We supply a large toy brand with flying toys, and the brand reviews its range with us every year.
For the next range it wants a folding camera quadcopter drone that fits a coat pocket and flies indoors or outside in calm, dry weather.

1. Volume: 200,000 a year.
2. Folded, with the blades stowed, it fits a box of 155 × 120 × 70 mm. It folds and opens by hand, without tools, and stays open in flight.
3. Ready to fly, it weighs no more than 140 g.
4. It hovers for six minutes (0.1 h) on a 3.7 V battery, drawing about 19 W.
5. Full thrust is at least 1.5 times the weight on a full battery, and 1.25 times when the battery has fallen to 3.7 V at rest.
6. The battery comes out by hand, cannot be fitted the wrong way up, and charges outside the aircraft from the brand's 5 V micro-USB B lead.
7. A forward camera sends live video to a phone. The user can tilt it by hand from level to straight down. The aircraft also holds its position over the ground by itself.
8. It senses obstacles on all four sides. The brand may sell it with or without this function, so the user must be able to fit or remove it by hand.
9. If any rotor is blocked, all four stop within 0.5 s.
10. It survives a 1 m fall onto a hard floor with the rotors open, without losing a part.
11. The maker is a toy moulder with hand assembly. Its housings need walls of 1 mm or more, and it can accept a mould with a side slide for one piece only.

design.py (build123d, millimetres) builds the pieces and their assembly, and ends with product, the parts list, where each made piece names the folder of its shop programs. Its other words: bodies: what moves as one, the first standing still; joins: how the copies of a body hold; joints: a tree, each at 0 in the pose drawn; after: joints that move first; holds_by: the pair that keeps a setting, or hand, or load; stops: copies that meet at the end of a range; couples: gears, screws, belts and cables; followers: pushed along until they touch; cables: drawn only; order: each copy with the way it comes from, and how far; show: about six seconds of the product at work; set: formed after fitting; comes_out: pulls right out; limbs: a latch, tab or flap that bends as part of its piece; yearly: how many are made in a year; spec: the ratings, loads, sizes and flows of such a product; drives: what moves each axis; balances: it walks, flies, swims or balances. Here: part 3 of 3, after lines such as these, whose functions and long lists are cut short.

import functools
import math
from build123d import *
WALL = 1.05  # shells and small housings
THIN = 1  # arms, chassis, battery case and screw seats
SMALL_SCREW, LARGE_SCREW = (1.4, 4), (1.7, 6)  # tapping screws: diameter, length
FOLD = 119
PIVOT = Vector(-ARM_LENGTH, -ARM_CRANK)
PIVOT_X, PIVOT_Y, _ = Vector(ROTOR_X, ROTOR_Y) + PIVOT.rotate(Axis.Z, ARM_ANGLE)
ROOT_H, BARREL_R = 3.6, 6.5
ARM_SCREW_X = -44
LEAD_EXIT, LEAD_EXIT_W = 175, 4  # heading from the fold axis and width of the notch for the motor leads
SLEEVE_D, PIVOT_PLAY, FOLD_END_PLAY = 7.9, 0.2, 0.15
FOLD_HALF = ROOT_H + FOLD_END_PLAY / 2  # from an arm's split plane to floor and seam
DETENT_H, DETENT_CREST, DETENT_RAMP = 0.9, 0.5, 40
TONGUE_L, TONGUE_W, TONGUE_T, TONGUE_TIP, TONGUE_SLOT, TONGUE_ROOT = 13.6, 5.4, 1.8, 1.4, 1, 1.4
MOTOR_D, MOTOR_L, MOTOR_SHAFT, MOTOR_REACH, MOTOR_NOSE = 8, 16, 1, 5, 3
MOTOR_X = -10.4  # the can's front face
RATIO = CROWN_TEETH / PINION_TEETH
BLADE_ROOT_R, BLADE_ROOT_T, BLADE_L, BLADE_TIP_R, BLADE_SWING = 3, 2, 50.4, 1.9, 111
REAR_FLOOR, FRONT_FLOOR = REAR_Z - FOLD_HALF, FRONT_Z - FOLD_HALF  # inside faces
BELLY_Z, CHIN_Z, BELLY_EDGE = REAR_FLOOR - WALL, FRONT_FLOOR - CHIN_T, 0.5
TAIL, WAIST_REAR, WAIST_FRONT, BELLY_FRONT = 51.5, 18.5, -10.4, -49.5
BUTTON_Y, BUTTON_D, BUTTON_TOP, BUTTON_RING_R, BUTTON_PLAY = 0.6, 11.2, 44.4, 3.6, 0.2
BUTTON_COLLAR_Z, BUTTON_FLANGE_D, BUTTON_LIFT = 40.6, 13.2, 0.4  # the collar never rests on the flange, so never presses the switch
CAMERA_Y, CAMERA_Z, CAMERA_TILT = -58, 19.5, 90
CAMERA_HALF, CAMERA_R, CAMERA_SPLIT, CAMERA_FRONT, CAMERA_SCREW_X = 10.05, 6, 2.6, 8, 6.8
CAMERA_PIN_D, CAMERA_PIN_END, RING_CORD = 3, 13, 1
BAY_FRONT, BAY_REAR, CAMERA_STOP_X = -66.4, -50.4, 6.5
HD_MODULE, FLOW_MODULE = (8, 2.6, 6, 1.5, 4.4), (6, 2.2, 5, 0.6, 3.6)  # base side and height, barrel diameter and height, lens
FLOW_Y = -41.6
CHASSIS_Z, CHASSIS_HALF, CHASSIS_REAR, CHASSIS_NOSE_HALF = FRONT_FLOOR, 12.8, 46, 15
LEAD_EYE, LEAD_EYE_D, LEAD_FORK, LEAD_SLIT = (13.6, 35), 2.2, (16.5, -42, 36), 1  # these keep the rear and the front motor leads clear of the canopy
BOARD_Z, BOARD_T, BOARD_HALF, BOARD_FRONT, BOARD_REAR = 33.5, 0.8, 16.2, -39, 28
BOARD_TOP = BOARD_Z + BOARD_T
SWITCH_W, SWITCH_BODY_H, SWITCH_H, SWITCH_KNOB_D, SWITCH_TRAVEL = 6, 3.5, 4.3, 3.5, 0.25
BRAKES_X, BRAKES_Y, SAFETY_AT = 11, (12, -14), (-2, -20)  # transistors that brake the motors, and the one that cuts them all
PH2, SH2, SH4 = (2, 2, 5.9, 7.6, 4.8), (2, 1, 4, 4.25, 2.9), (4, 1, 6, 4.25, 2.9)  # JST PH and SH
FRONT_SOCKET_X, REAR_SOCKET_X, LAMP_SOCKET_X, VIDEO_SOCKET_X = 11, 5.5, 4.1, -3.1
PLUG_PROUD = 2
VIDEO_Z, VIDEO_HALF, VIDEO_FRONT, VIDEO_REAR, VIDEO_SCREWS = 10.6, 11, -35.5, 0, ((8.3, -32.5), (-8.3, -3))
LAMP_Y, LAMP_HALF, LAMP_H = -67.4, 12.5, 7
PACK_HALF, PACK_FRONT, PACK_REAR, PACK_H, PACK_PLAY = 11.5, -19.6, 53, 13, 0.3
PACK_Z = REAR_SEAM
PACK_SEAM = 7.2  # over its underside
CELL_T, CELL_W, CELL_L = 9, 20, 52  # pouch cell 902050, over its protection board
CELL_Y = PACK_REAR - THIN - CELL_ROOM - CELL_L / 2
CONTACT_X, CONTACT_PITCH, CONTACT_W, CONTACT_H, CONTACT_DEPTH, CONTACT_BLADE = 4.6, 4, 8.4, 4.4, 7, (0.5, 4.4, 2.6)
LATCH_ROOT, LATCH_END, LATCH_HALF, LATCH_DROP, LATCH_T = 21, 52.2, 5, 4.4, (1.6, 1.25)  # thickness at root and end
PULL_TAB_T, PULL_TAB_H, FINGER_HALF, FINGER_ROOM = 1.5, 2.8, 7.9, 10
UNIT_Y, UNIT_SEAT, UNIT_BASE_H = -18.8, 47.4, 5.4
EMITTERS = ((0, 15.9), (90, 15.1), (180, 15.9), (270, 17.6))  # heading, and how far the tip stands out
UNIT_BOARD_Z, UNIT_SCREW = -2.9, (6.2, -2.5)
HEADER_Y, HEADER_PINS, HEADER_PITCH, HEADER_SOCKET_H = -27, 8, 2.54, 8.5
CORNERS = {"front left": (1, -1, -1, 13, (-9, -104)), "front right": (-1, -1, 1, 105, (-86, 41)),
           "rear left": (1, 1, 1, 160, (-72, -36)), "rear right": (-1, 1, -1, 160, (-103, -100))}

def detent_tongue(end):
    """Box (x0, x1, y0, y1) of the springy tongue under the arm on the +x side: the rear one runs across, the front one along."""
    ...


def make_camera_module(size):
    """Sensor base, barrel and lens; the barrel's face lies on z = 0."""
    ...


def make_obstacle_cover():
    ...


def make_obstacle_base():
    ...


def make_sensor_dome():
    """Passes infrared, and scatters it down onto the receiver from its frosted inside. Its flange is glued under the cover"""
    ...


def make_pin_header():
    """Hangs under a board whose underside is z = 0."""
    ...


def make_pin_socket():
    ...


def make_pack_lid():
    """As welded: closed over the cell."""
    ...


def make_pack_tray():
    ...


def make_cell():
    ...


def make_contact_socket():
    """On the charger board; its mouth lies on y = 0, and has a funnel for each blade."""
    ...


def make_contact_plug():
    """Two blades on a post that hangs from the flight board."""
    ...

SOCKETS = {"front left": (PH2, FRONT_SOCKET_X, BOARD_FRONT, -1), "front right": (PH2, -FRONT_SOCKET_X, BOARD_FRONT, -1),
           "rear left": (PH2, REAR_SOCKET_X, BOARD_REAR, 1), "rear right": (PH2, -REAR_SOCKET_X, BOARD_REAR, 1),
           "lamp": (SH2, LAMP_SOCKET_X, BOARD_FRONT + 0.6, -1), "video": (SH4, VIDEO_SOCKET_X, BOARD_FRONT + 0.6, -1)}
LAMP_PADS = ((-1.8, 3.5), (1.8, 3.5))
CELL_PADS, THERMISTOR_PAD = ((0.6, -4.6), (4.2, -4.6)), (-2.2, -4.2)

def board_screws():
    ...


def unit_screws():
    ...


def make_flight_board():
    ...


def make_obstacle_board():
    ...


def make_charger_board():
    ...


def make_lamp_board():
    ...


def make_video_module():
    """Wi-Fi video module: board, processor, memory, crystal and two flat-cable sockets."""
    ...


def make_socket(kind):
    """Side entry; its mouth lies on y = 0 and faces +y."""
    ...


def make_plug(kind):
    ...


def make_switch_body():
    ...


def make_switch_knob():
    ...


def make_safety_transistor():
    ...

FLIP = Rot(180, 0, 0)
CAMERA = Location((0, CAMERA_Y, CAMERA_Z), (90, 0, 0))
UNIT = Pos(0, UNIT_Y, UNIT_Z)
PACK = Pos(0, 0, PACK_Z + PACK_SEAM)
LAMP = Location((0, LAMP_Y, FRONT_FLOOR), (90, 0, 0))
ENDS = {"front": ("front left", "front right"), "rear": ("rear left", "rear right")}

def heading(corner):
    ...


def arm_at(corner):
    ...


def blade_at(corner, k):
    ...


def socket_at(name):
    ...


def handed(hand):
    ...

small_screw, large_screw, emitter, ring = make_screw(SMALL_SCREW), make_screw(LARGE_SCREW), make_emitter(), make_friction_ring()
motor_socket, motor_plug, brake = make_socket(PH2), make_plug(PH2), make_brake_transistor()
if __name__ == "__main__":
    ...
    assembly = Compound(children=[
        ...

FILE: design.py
        *[CAMERA * Location((side * (CAMERA_HALF + RING_CORD * 0.4), 0, 0), (0, 90, 0)) * ring for side in (1, -1)],  # Friction ring
        Pos(0, FLOW_Y, REAR_FLOOR) * FLIP * make_camera_module(FLOW_MODULE),  # Flow camera-1
        Pos(0, 0, VIDEO_Z) * make_video_module(),  # Video module-1
        *[Pos(x, y, VIDEO_Z + BOARD_T) * small_screw for x, y in VIDEO_SCREWS],  # Video screw
        Pos(0, 0, BOARD_Z) * make_flight_board(),  # Flight board-1
        *[Pos(x, y, BOARD_TOP) * large_screw for x, y in board_screws()],  # Board screw
        Pos(0, BUTTON_Y, BOARD_TOP) * make_switch_body(),  # Power switch-1
        Pos(0, BUTTON_Y, BOARD_TOP) * make_switch_knob(),  # Switch plunger-1
        *[Pos(side * BRAKES_X, y, BOARD_TOP) * brake for y in BRAKES_Y for side in (1, -1)],  # Brake transistor
        Pos(*SAFETY_AT, BOARD_TOP) * make_safety_transistor(),  # Safety transistor-1
        *[socket_at(c) * motor_socket for c in CORNERS],  # Motor socket
        *[socket_at(c) * motor_plug for c in CORNERS],  # Motor plug
        socket_at("lamp") * make_socket(SH2),  # Lamp socket-1
        socket_at("lamp") * make_plug(SH2),  # Lamp plug-1
        socket_at("video") * make_socket(SH4),  # Video socket-1
        socket_at("video") * make_plug(SH4),  # Video plug-1
        Pos(0, HEADER_Y, BOARD_TOP) * make_pin_socket(),  # Pin socket-1
        PACK * Pos(CONTACT_X, PACK_FRONT) * make_contact_plug(),  # Battery blade plug-1
        LAMP * make_lamp_board(),  # Lamp board-1
        UNIT * make_obstacle_base(),  # Obstacle base-1
        UNIT * make_obstacle_cover(),  # Obstacle cover-1
        UNIT * make_sensor_dome(),  # Sensor dome-1
        UNIT * Pos(0, 0, UNIT_BOARD_Z) * make_obstacle_board(),  # Obstacle board-1
        UNIT * Pos(0, HEADER_Y - UNIT_Y, UNIT_BOARD_Z) * make_pin_header(),  # Pin header-1
        *[UNIT * Rot(0, 0, way) * Pos(tip, 0) * emitter for way, tip in EMITTERS],  # Infrared LED
        *[UNIT * Pos(x, y, UNIT_BOARD_Z - THIN) * FLIP * large_screw for x, y in unit_screws()],  # Unit screw
        PACK * make_pack_tray(),  # Battery tray-1
        PACK * make_pack_lid(),  # Battery lid-1
        Pos(0, CELL_Y, PACK_Z + THIN) * make_cell(),  # Cell-1
        PACK * Pos(0, 0, -BOARD_T) * make_charger_board(),  # Charger board-1
        PACK * Pos(CONTACT_X, PACK_FRONT) * make_contact_socket(),  # Battery socket-1
    ])


# ---------------------------------------------------------------- product

UP, DOWN, AFT, AHEAD = [0, 0, 1], [0, 0, -1], [0, 1, 0], [0, -1, 0]
LATCH_PRESS = 4.6  # degrees
STOW_SPLAY = 18  # the stowed blades lie along their arm, turned out this far to clear the body
ROTOR_RPM, MOTOR_RATED, MOTOR_PEAK, MESH_EFFICIENCY = 8000, 0.00115, 0.0013, 0.9  # N m at the motor, at 1.8 A and 2 A
MOTOR_NAME = "coreless motor 8 x 16, shaft 1, 3.7 V, 50000 rpm, 1.8 A"
SWITCH_NAME = "tactile switch 6 x 6 x 4.3, surface mount, 1.6 N"
LEAD_D, SIGNAL_D, FLEX_T, CELL_LEAD_D = 0.8, 0.6, 0.2, 1.3
# Motors are bought in two hands, as seen on the shaft's end: clockwise with red (plus) and blue leads, anticlockwise with white (plus) and black.
# The crown gear reverses the sense, so each rotor takes the motor of the other hand. Plus goes to pole 1 of its plug.
MOTOR_LEADS = {-1: ("white", "black"), 1: ("blue", "red")}  # by the rotor's hand


def xyz(v):
    return [round(a, 3) for a in v]


def made(folder, material="ABS", finish="#1d1b1e plastic"):
    return {"folder": folder, "material": material, "finish": finish}


def bought(name, material, finish, grams):
    return {"bought": name, "material": material, "finish": finish, "grams": grams}


def tapping(screw, finish="blackened steel"):
    return {"bought": f"TAPPING {screw[0]}x{screw[1]}", "finish": finish}


def copies(name, first, count):
    return [f"{name}-{first + k}" for k in range(count)]


def put(names, way=None, travel=20):
    return {"put": [names] if isinstance(names, str) else names, **({"from": xyz(way), "travel": travel} if way else {})}


def parts_of(corner):
    """The copies at one corner, by a short name."""
    n, (_, end, hand, *_) = list(CORNERS).index(corner), CORNERS[corner]
    turn, nth = "CCW" if hand > 0 else "CW", handed(hand).index(corner)
    single = {key: f"{name}-{n + 1}" for key, name in dict(can="Motor can", axle="Motor shaft", pinion="Pinion", crown="Crown gear", shaft="Rotor shaft", hub="Hub",
                                                           cap="Hub cap", hub_screw="Hub screw", socket="Motor socket", plug="Motor plug").items()}
    return {**single, "top": f"Arm top {turn}-{nth + 1}", "bottom": f"Arm bottom {turn}-{nth + 1}", "leg": f"{'Rear foot' if end > 0 else 'Front leg'}-{n % 2 + 1}",
            "bushes": [f"Bush-{n + 1}", f"Flanged bush-{n + 1}"], "screws": copies("Arm screw", 4 * n + 1, 4), "blades": copies(f"Propeller blade {turn}", 2 * nth + 1, 2)}


def blades_set(corner, angles):
    return {f"{corner} blade {k + 1}": angles[k] - CORNERS[corner][4][k] for k in (0, 1)}


def stowed(corner, turns=0):
    _, _, hand, hub_angle, _ = CORNERS[corner]
    angle = hand * (heading(corner) + 90 - hand * STOW_SPLAY - hub_angle) % 360
    return {f"{corner} rotor": angle + 360 * turns, **blades_set(corner, (90, -90))}


def merged(dicts):
    return {key: value for d in dicts for key, value in d.items()}


def motor_lead(corner, k):
    """From the brush cap along the arm, round the sleeve, out through the notch, and by the chassis' eye or fork into its plug."""
    side, end, hand, *_ = CORNERS[corner]
    arm, s, z = f"{corner} arm", 1 - 2 * k, arm_at(corner).position.Z
    on_arm = lambda x, y, high, way: [arm, xyz((arm_at(corner) * Pos(x, hand * y, high)).position), xyz(Vector(way[0], hand * way[1], way[2]).rotate(Axis.Z, heading(corner)))]
    on_frame = lambda x, y, high, way: ["frame", xyz((side * x, end * y, high)), [side * way[0], end * way[1], way[2]]]
    by_sleeve = lambda angle, r, high, out=0, up=0: on_arm(*tuple(PIVOT + Vector(r, 0).rotate(Axis.Z, angle))[:2], high, tuple(Vector(out, -1, up).rotate(Axis.Z, angle)))
    back, gap, channel = (-1, 0, 0), s * 0.45, (SLEEVE_D / 2 + BARREL_R - THIN) / 2
    plug_x, plug_y, plug_z = abs(SOCKETS[corner][1]) - s, abs(SOCKETS[corner][2]) + PLUG_PROUD, BOARD_TOP + PH2[4] / 2
    through = [on_arm(MOTOR_X - MOTOR_L + 0.4, s * 1.6, 0, back), on_arm(-32, s * 1.8, 0, back), on_arm(ARM_SCREW_X, s * 3.5, 0, back), on_arm(-60, gap, 0, back),
               on_arm(-70, gap - 1.6, gap / 2, (-1, -0.45, 0)), *[by_sleeve(angle, channel, gap) for angle in (-55, -105)], by_sleeve(-150, channel, gap + 0.3, 0, 0.2),
               by_sleeve(LEAD_EXIT, BARREL_R - 0.8, gap + 2, 0.7, 0.9)]
    if end > 0:
        x, y = LEAD_EYE
        through += [on_frame(15.6 + gap, PIVOT_Y, z + 7, (-0.2, 0.3, 1)), on_frame(x, y + gap, CHASSIS_Z - 1, UP), on_frame(x, y + gap, CHASSIS_Z + THIN, UP),
                    on_frame(10, plug_y + 6 + s, plug_z - 0.8, (-1, -0.2, 0.45))]
    else:
        x, y, floor = LEAD_FORK
        through += [on_frame(15.8, PIVOT_Y + 2, z + 4.6 + gap, AFT), on_frame(x, -y, floor + 1 + gap, AFT), on_frame(x + 0.8 + gap, 4 + s - y, floor + 1 + gap, AFT),
                    on_frame(14.5, plug_y + 7.8 + s, plug_z + gap, back)]
    through.append(on_frame(plug_x, plug_y, plug_z, AHEAD))
    return {"d": LEAD_D, "finish": MOTOR_LEADS[hand][k] + " plastic", "through": through}


def cable(d, finish, *points):
    return {"d": d, "finish": finish, "through": [[body, xyz(at), way] for body, at, way in points]}


def signal_cables():
    plug_y, plug_z, video_top = SOCKETS["video"][2] - PLUG_PROUD, BOARD_TOP + SH4[4] / 2, VIDEO_Z + BOARD_T
    video = [cable(SIGNAL_D, f"{colour} plastic", ("frame", (x := VIDEO_SOCKET_X + k - 1.5, plug_y, plug_z), AHEAD), ("frame", (x, -44.5, CHASSIS_Z + 1), DOWN),
                   ("frame", (x, -37, 18), [0, 1, -0.3]), ("frame", (x, -28, video_top), DOWN)) for k, colour in enumerate(("red", "black", "yellow", "white"))]
    lamp = [cable(SIGNAL_D, f"{colour} plastic", ("frame", (LAMP_SOCKET_X + dx, plug_y, plug_z), AHEAD), ("frame", (x, LAMP_Y, FRONT_FLOOR + high), AHEAD))
            for dx, (x, high), colour in zip((-0.5, 0.5), LAMP_PADS, ("red", "black"))]
    front = cable(FLEX_T, "amber plastic", ("camera", (0, CAMERA_Y - CAMERA_FRONT + WALL + HD_MODULE[1] + HD_MODULE[3], CAMERA_Z), AFT), ("camera", (0, CAMERA_Y + CAMERA_R, CAMERA_Z), AFT),
                  ("frame", (0, BAY_REAR - 0.8, FRONT_FLOOR), UP), ("frame", (0, BELLY_FRONT + 0.5, FRONT_FLOOR + 2), AFT), ("frame", (0, BELLY_FRONT + 2.8, CHIN_Z), DOWN),
                  ("frame", (2, -41, 13), [0, 1, -0.5]), ("frame", (2, VIDEO_FRONT + 0.5, video_top + 0.6), AFT))
    flow = cable(FLEX_T, "amber plastic", ("frame", (-2, FLOW_Y - 1, REAR_FLOOR + FLOW_MODULE[1] + FLOW_MODULE[3]), UP), ("frame", (-6, VIDEO_FRONT + 0.5, video_top + 0.6), AFT))
    cell = [cable(d, f"{colour} silicone", ("battery", (x, CELL_Y - CELL_L / 2, PACK_Z + THIN + 1.2), AHEAD), ("battery", (x, y, PACK_Z + PACK_SEAM - BOARD_T), UP))
            for (x, y), d, colour in zip((*CELL_PADS, THERMISTOR_PAD), (CELL_LEAD_D, CELL_LEAD_D, SIGNAL_D), ("black", "red", "white"))]
    return [*video, *lamp, front, flow, *cell]


bodies, joins, joints, stops, couples, limbs, followers, drives, arm_order = {"frame": ["Lower shell-1"]}, [], [], [], [], [], [], [], []

for corner, (side, end, hand, _, swung) in CORNERS.items():
    p, centre = parts_of(corner), arm_at(corner).position
    out, floor = Vector(1, 0, 0).rotate(Axis.Z, heading(corner)), centre.Z - FOLD_HALF
    bodies |= {f"{corner} arm": [p["top"], p["bottom"], p["leg"], p["can"], *p["bushes"], *p["screws"]], f"{corner} motor": [p["axle"], p["pinion"]],
               f"{corner} rotor": [p["shaft"], p["crown"], p["hub"], p["cap"], p["hub_screw"]], f"{corner} blade 1": p["blades"][:1], f"{corner} blade 2": p["blades"][1:]}
    joins += [[p["bushes"][0], p["bottom"], "press"], [p["bushes"][1], p["top"], "press"], [p["leg"], p["bottom"], "glue"],
              [p["can"], p["bottom"], "glue"],  # a dab of silicone holds the can against its torque and relieves its leads
              [p["pinion"], p["axle"], "press"],
              [p["crown"], p["shaft"], "press"], [p["hub"], p["shaft"], "press"], [p["socket"], "Flight board-1", "solder"],
              [p["plug"], p["socket"], "press"]]  # a friction lock, undone by hand
    behind = corner.replace("front", "rear")  # a front leg sweeps through the open rear arm, so the user folds that first; nothing locks this order
    joints += [{"name": f"{corner} fold", "type": "hinge", "on": "frame", "moves": f"{corner} arm", "at": xyz((side * PIVOT_X, end * PIVOT_Y, centre.Z)), "axis": [0, 0, -hand],
                "range": [0, FOLD], "holds_by": ["Lower shell-1", p["bottom"]], "after": stowed(corner) | ({**stowed(behind), f"{behind} fold": FOLD} if end < 0 else {})},
               {"name": f"{corner} rotor", "type": "hinge", "on": f"{corner} arm", "moves": f"{corner} rotor", "at": xyz(centre), "axis": [0, 0, hand]},
               {"name": f"{corner} motor", "type": "hinge", "on": f"{corner} arm", "moves": f"{corner} motor", "at": xyz(centre + out * MOTOR_X), "axis": xyz(out * -hand)}]
    stops += [{"joint": f"{corner} fold", "at": at, "between": [p["bottom"], "Lower shell-1"]} for at in (0, FOLD)]
    for k in (0, 1):
        ends = [-BLADE_SWING - swung[k], BLADE_SWING - swung[k]]
        joints.append({"name": f"{corner} blade {k + 1}", "type": "hinge", "on": f"{corner} rotor", "moves": f"{corner} blade {k + 1}", "at": xyz(blade_at(corner, k).position),
                       "axis": UP, "range": ends, "after": {f"{corner} blade {2 - k}": -swung[1 - k]}})
        stops += [{"joint": f"{corner} blade {k + 1}", "at": at, "between": [p["blades"][k], p["hub"]]} for at in ends]
    couples.append({"follows": f"{corner} motor", "drive": f"{corner} rotor", "ratio": RATIO, "between": [p["pinion"], p["crown"]]})
    drives.append({"joint": f"{corner} rotor", "by": [p["can"], p["axle"]], "rated": round(MOTOR_RATED * RATIO * MESH_EFFICIENCY, 4),
                   "peak": round(MOTOR_PEAK * RATIO * MESH_EFFICIENCY, 4), "speed": ROTOR_RPM * 6})
    x0, x1, y0, y1 = detent_tongue(end)
    root = (side * x0, (y0 + y1) / 2, floor + TONGUE_T / 2) if end > 0 else (side * PIVOT_X, y0, floor - TONGUE_T / 2)
    xs = sorted((side * (x0 - 0.4 * (end < 0)), side * (x1 + 0.4)))
    limbs.append({"name": f"{corner} detent", "of": "Lower shell-1", "at": xyz(root), "axis": [0, side, 0] if end > 0 else [-1, 0, 0], "range": [0, 3.8],
                  "box": [xyz((xs[0], y0 - 0.4 * (end > 0), floor - TONGUE_T - 0.1)), xyz((xs[1], y1 + 0.4, floor + (TONGUE_T if end > 0 else DETENT_H) + 0.2))]})
    followers.append({"joint": f"{corner} detent", "between": [f"{corner} detent", p["bottom"]], "toward": -1})
    arm_order += [{"group": f"{corner} motor", "steps": [put([p["can"], p["axle"]]), put(p["pinion"], out, 8)]},
                  {"group": f"{corner} spindle", "steps": [put(p["shaft"]), put(p["crown"], DOWN)]},
                  {"group": f"{corner} top", "steps": [put(p["top"]), put(p["bushes"][1], UP)]},
                  {"group": f"{corner} arm", "steps": [put(p["bottom"]), put(p["bushes"][0], UP), put(f"@{corner} spindle", UP), put(f"@{corner} motor", UP), put(f"@{corner} top", UP),
                                                       put(p["screws"], DOWN), put(p["hub"], UP), put(p["leg"], DOWN), put(p["blades"], UP), put(p["cap"], UP), put(p["hub_screw"], UP)]}]

transistors = [*copies("Brake transistor", 1, 4), "Safety transistor-1"]
on_flight_board = [*copies("Motor socket", 1, 4), "Lamp socket-1", "Video socket-1", "Pin socket-1", *transistors]
latch_under = -PACK_SEAM - LATCH_DROP
straight = merged(blades_set(c, (0, 0)) for c in CORNERS)

product = {
    "name": "Folding camera quadcopter drone (toy)",
    "yearly": 200000,
    "pieces": {
        "Lower shell": made("lower_shell"), "Upper shell": made("upper_shell"), "Chassis": made("chassis"), "Power button": made("power_button"),
        "Grille": made("grille", finish="silver paint"), "Nose lens": made("nose_lens", "PC", "clear"),
        "Arm top CW": made("arm_top_cw"), "Arm top CCW": made("arm_top_ccw"), "Arm bottom CW": made("arm_bottom_cw"), "Arm bottom CCW": made("arm_bottom_ccw"),
        "Front leg": made("front_leg"), "Rear foot": made("rear_foot"),
        "Pinion": made("pinion", "PA6", "white plastic"), "Crown gear": made("crown_gear", "acetal (POM)", "black plastic"),
        "Rotor shaft": made("rotor_shaft", "stainless steel 304", "steel"), "Hub": made("hub"), "Hub cap": made("hub_cap"),
        "Propeller blade CW": made("blade_cw", "PP", "#2a272c plastic"), "Propeller blade CCW": made("blade_ccw", "PP", "#2a272c plastic"),
        "Camera back": made("camera_back"), "Camera front": made("camera_front"),
        "Obstacle base": made("obstacle_base"), "Obstacle cover": made("obstacle_cover"), "Sensor dome": made("sensor_dome", "PC", "#08060a plastic"),
        "Battery tray": made("battery_tray"), "Battery lid": {**made("battery_lid"), "set": True},
        "Flight board": made("flight_board", "FR4", "blue"), "Obstacle board": made("obstacle_board", "FR4", "black"),
        "Charger board": made("charger_board", "FR4", "green"), "Lamp board": made("lamp_board", "FR4", "white"),
        "Motor can": bought(MOTOR_NAME, "steel, nickel plated", "nickel", 3.7), "Motor shaft": bought(MOTOR_NAME, "stainless steel", "steel", 0.15),
        "Bush": bought("sintered bronze bush 2 x 4 x 2", "sintered bronze", "bronze", 0.12),
        "Flanged bush": bought("sintered bronze flanged bush 2 x 4 x 3, flange 5 x 0.5", "sintered bronze", "bronze", 0.21),
        "Friction ring": {"bought": "ORING 3x1"},
        "Cell": bought("lithium polymer pouch cell 902050, 3.7 V, 0.8 Ah, 25C, with protection board and thermistor", "foil pouch, lithium polymer", "silver foil", 18),
        "HD camera": bought("camera module 720p, 8 x 8, on a flat cable", "plastic, glass", "black plastic", 0.5),
        "Flow camera": bought("optical flow camera module 480p, 6 x 6, on a flat cable", "plastic, glass", "black plastic", 0.3),
        "Video module": bought("Wi-Fi video module for two cameras, 3.7 V 0.9 W, with antenna", "FR4", "black plastic", 2.2),
        "Power switch": bought(SWITCH_NAME, "pa6", "black plastic", 0.22), "Switch plunger": bought(SWITCH_NAME, "pom", "grey plastic", 0.03),
        "Brake transistor": bought("logic-level P-channel MOSFET, 4 A, SOT-23", "epoxy", "black plastic", 0.01),
        "Safety transistor": bought("logic-level N-channel MOSFET, 20 A, 5 milliohm, 3.3 x 3.3", "epoxy", "black plastic", 0.03),
        "Motor socket": bought("JST PH socket S2B-PH-K, 2 poles, 2 A", "PA6", "white plastic", 0.15), "Motor plug": bought("JST PH plug PHR-2, 2 poles, 2 A", "PA6", "white plastic", 0.1),
        "Lamp socket": bought("JST SH socket SM02B, 2 poles, 1 A", "PA6", "white plastic", 0.06), "Lamp plug": bought("JST SH plug SHR-02, 2 poles, 1 A", "PA6", "white plastic", 0.03),
        "Video socket": bought("JST SH socket SM04B, 4 poles, 1 A", "PA6", "white plastic", 0.09), "Video plug": bought("JST SH plug SHR-04, 4 poles, 1 A", "PA6", "white plastic", 0.05),
        "Pin socket": bought("socket strip, 8 poles, 2.54 mm pitch", "PBT, brass", "black plastic", 0.6),
        "Pin header": bought("pin header 1x8, 8 poles, 2.54 mm pitch, straight, 10 mm pins", "PBT, brass", "black plastic", 0.5),
        "Battery blade plug": bought("battery blade connector plug, 2 poles, 10 A", "PA6, plated brass", "black plastic", 0.7),
        "Battery socket": bought("battery blade connector socket, 2 poles, 10 A", "PA6, plated brass", "black plastic", 0.4),
        "Infrared LED": bought("infrared LED 3 mm, 940 nm, 1.3 V, 0.04 W", "epoxy", "#15131c plastic", 0.1),
        "Shell screw": tapping(LARGE_SCREW), "Board screw": tapping(LARGE_SCREW), "Unit screw": tapping(LARGE_SCREW),
        "Arm screw": tapping(SMALL_SCREW), "Camera screw": tapping(SMALL_SCREW), "Video screw": tapping(SMALL_SCREW), "Hub screw": tapping(SMALL_SCREW, "nickel"),
    },
    "bodies": {**bodies,
               "camera": ["Camera back-1", "Camera front-1", "HD camera-1", *copies("Camera screw", 1, 2), *copies("Friction ring", 1, 2)],
               "battery": ["Battery tray-1", "Battery lid-1", "Cell-1", "Charger board-1", "Battery socket-1"],
               "button": ["Power button-1", "Switch plunger-1"]},
    "joins": [*joins, ["Grille-1", "Upper shell-1", "glue"], ["HD camera-1", "Camera front-1", "glue"], ["Flow camera-1", "Lower shell-1", "glue"],
              *[[name, "Flight board-1", "solder"] for name in (*transistors, "Power switch-1", "Lamp socket-1", "Video socket-1", "Pin socket-1", "Battery blade plug-1")],
              ["Lamp plug-1", "Lamp socket-1", "press"], ["Video plug-1", "Video socket-1", "press"],  # friction locks, undone by hand
              *[[name, "Obstacle board-1", "solder"] for name in ("Pin header-1", *copies("Infrared LED", 1, 4))],
              ["Pin header-1", "Pin socket-1", "press"],  # the obstacle unit is held by the spring contacts alone, and pulls off by hand
              ["Sensor dome-1", "Obstacle cover-1", "glue"], ["Nose lens-1", "Lower shell-1", "glue"], ["Battery socket-1", "Charger board-1", "solder"],
              ["Cell-1", "Battery tray-1", "glue"],  # double-sided tape
              ["Battery lid-1", "Battery tray-1", "weld"]],  # ultrasonic, along the bead on the lid's rim
    "joints": [*joints,
               {"name": "camera tilt", "type": "hinge", "on": "frame", "moves": "camera", "at": [0, CAMERA_Y, CAMERA_Z], "axis": [1, 0, 0], "range": [0, CAMERA_TILT],
                "holds_by": ["Friction ring-1", "Lower shell-1"]},
               {"name": "battery", "type": "slide", "on": "frame", "moves": "battery", "at": [0, TAIL, PACK_Z], "axis": AFT, "range": [0, TAIL - PACK_FRONT + 2], "comes_out": True,
                "holds_by": ["Battery tray-1", "Lower shell-1"], "after": {"battery latch": LATCH_PRESS}},
               {"name": "button", "type": "slide", "on": "frame", "moves": "button", "at": [0, BUTTON_Y, BUTTON_TOP], "axis": DOWN, "range": [-BUTTON_LIFT, SWITCH_TRAVEL],
                "holds_by": ["Switch plunger-1", "Power switch-1"]}],
    "stops": [*stops, {"joint": "camera tilt", "at": 0, "between": ["Camera front-1", "Chassis-1"]}, {"joint": "camera tilt", "at": CAMERA_TILT, "between": ["Camera front-1", "Lower shell-1"]},
              {"joint": "battery", "at": 0, "between": ["Battery tray-1", "Lower shell-1"]},
              {"joint": "button", "at": -BUTTON_LIFT, "between": ["Power button-1", "Upper shell-1"]}, {"joint": "button", "at": SWITCH_TRAVEL, "between": ["Switch plunger-1", "Power switch-1"]}],
    "couples": couples,
    "limbs": [*limbs, {"name": "battery latch", "of": "Battery tray-1", "at": xyz((0, LATCH_ROOT, PACK_Z - LATCH_DROP + LATCH_T[0] / 2)), "axis": [1, 0, 0], "range": [0, LATCH_PRESS],
                       "box": [xyz((-LATCH_HALF - 0.4, LATCH_ROOT, latch_under - PULL_TAB_H - 0.2)), xyz((LATCH_HALF + 0.4, LATCH_END + 0.4, latch_under + LATCH_T[0] + 0.2))]}],
    "followers": followers,
    "drives": drives,
    "balances": True,
    # Rails: the cell gives 3.7 V, 5.2 A in hover (6400 rpm) and 8.4 A at most, through its protection and the blade connector to the flight board.
    # Full throttle lifts 1.7 times the weight on a full cell (8200 rpm), and 1.4 times on one that rests at 3.7 V (7500 rpm, with its sag).
    # Each motor (1.2 A in hover) has a low-side MOSFET, a 20 milliohm shunt, a PH plug and two leads through its arm's root. By the shunt the controller
    # holds it to 2 A, and stops all four when one still draws that after 0.1 s at under half duty, as a blocked rotor does.
    # At every stop the safety transistor first opens the shunts' common return (its gate is pulled down, and each shunt is read across its own ends).
    # Then the brake transistors short the motors to the cell's plus side; one open-drain line, pulled up to that side, works their four gates.
    # A high-side switch feeds video module (0.25 A, SH4 cable with its serial line), lamp board (0.04 A, SH2 cable) and the regulator, which gives 3.0 V,
    # 0.1 A for controller, gyro, barometer, radio and obstacle unit (pin header). Both cameras hang on flat cables from the video module.
    # The power switch starts and stops the controller, and with it the motors; in flight the stop command comes from the handset.
    # Out of the aircraft, micro-USB gives the pack's charger 5 V, 0.26 A; the cell's white lead is its thermistor.
    "cables": [*[motor_lead(c, k) for c in CORNERS for k in (0, 1)], *signal_cables()],
    # Each motor comes with leads and plug, and is laid in whole. The cell's leads are soldered to the charger board before both go into the tray.
    "order": [*arm_order,
              {"group": "camera", "steps": [put("Camera front-1"), put("HD camera-1", AFT), put("Camera back-1", AFT), put(copies("Camera screw", 1, 2), AFT),
                                            put("Friction ring-1", [1, 0, 0], 6), put("Friction ring-2", [-1, 0, 0], 6)]},
              {"group": "flight board", "steps": [put("Flight board-1"), put(["Power switch-1", "Switch plunger-1"], UP), put(on_flight_board, UP), put("Battery blade plug-1", DOWN)]},
              {"group": "canopy", "steps": [put("Upper shell-1"), put("Grille-1", DOWN, 40)]},
              {"group": "obstacle board", "steps": [put("Obstacle board-1"), put(copies("Infrared LED", 1, 4), UP), put("Pin header-1", DOWN)]},
              {"group": "obstacle cover", "steps": [put("Obstacle cover-1"), put("Sensor dome-1", DOWN)]},
              {"group": "obstacle unit", "steps": [put("Obstacle base-1"), put("@obstacle board", UP), put("@obstacle cover", UP), put(copies("Unit screw", 1, 2), DOWN)]},
              {"group": "charger", "steps": [put("Charger board-1"), put("Battery socket-1", UP)]},
              {"group": "battery", "steps": [put("Battery tray-1"), put("Cell-1", UP), put("@charger", UP), put("Battery lid-1", UP)]},
              put("Lower shell-1"), put(["Flow camera-1", "Video module-1"], UP, 40), put(copies("Video screw", 1, 2), UP, 40), put("@camera", UP, 30),
              put(["Nose lens-1", "Lamp board-1"], UP), put("Chassis-1", UP), put("@flight board", UP, 25), put(copies("Board screw", 1, 4), UP),
              *[put(f"@{c} arm", UP, 40) for c in reversed(CORNERS)],
              put(["Motor plug-1", "Motor plug-2", "Lamp plug-1", "Video plug-1"], AHEAD, 7), put(["Motor plug-3", "Motor plug-4"], AFT, 7),
              put("Power button-1", UP), put("@canopy", UP, 40), put(copies("Shell screw", 1, 6), DOWN, 40), put("@obstacle unit", UP), put("@battery", AFT, 80)],
    "show": [{"light": True, "seconds": 0.3},
             {"move": {**straight, **{f"{c} rotor": 180 for c in CORNERS}}, "seconds": 0.6},
             {"move": {**{f"{c} rotor": 1440 for c in CORNERS}, "camera tilt": 60}, "seconds": 2, "steady": True},
             {"move": {**merged(stowed(c, 4) for c in CORNERS), "camera tilt": 0}, "seconds": 0.6},
             {"move": {f"{c} fold": FOLD for c in ENDS["rear"]}, "seconds": 0.7}, {"move": {f"{c} fold": FOLD for c in ENDS["front"]}, "seconds": 0.7},
             {"move": {f"{c} fold": 0 for c in ENDS["front"]}, "seconds": 0.6}, {"move": {f"{c} fold": 0 for c in ENDS["rear"]}, "seconds": 0.6}],
    "spec": {"grams": 108, "volts": 3.7, "watts": 19, "run_hours": 0.1},
}
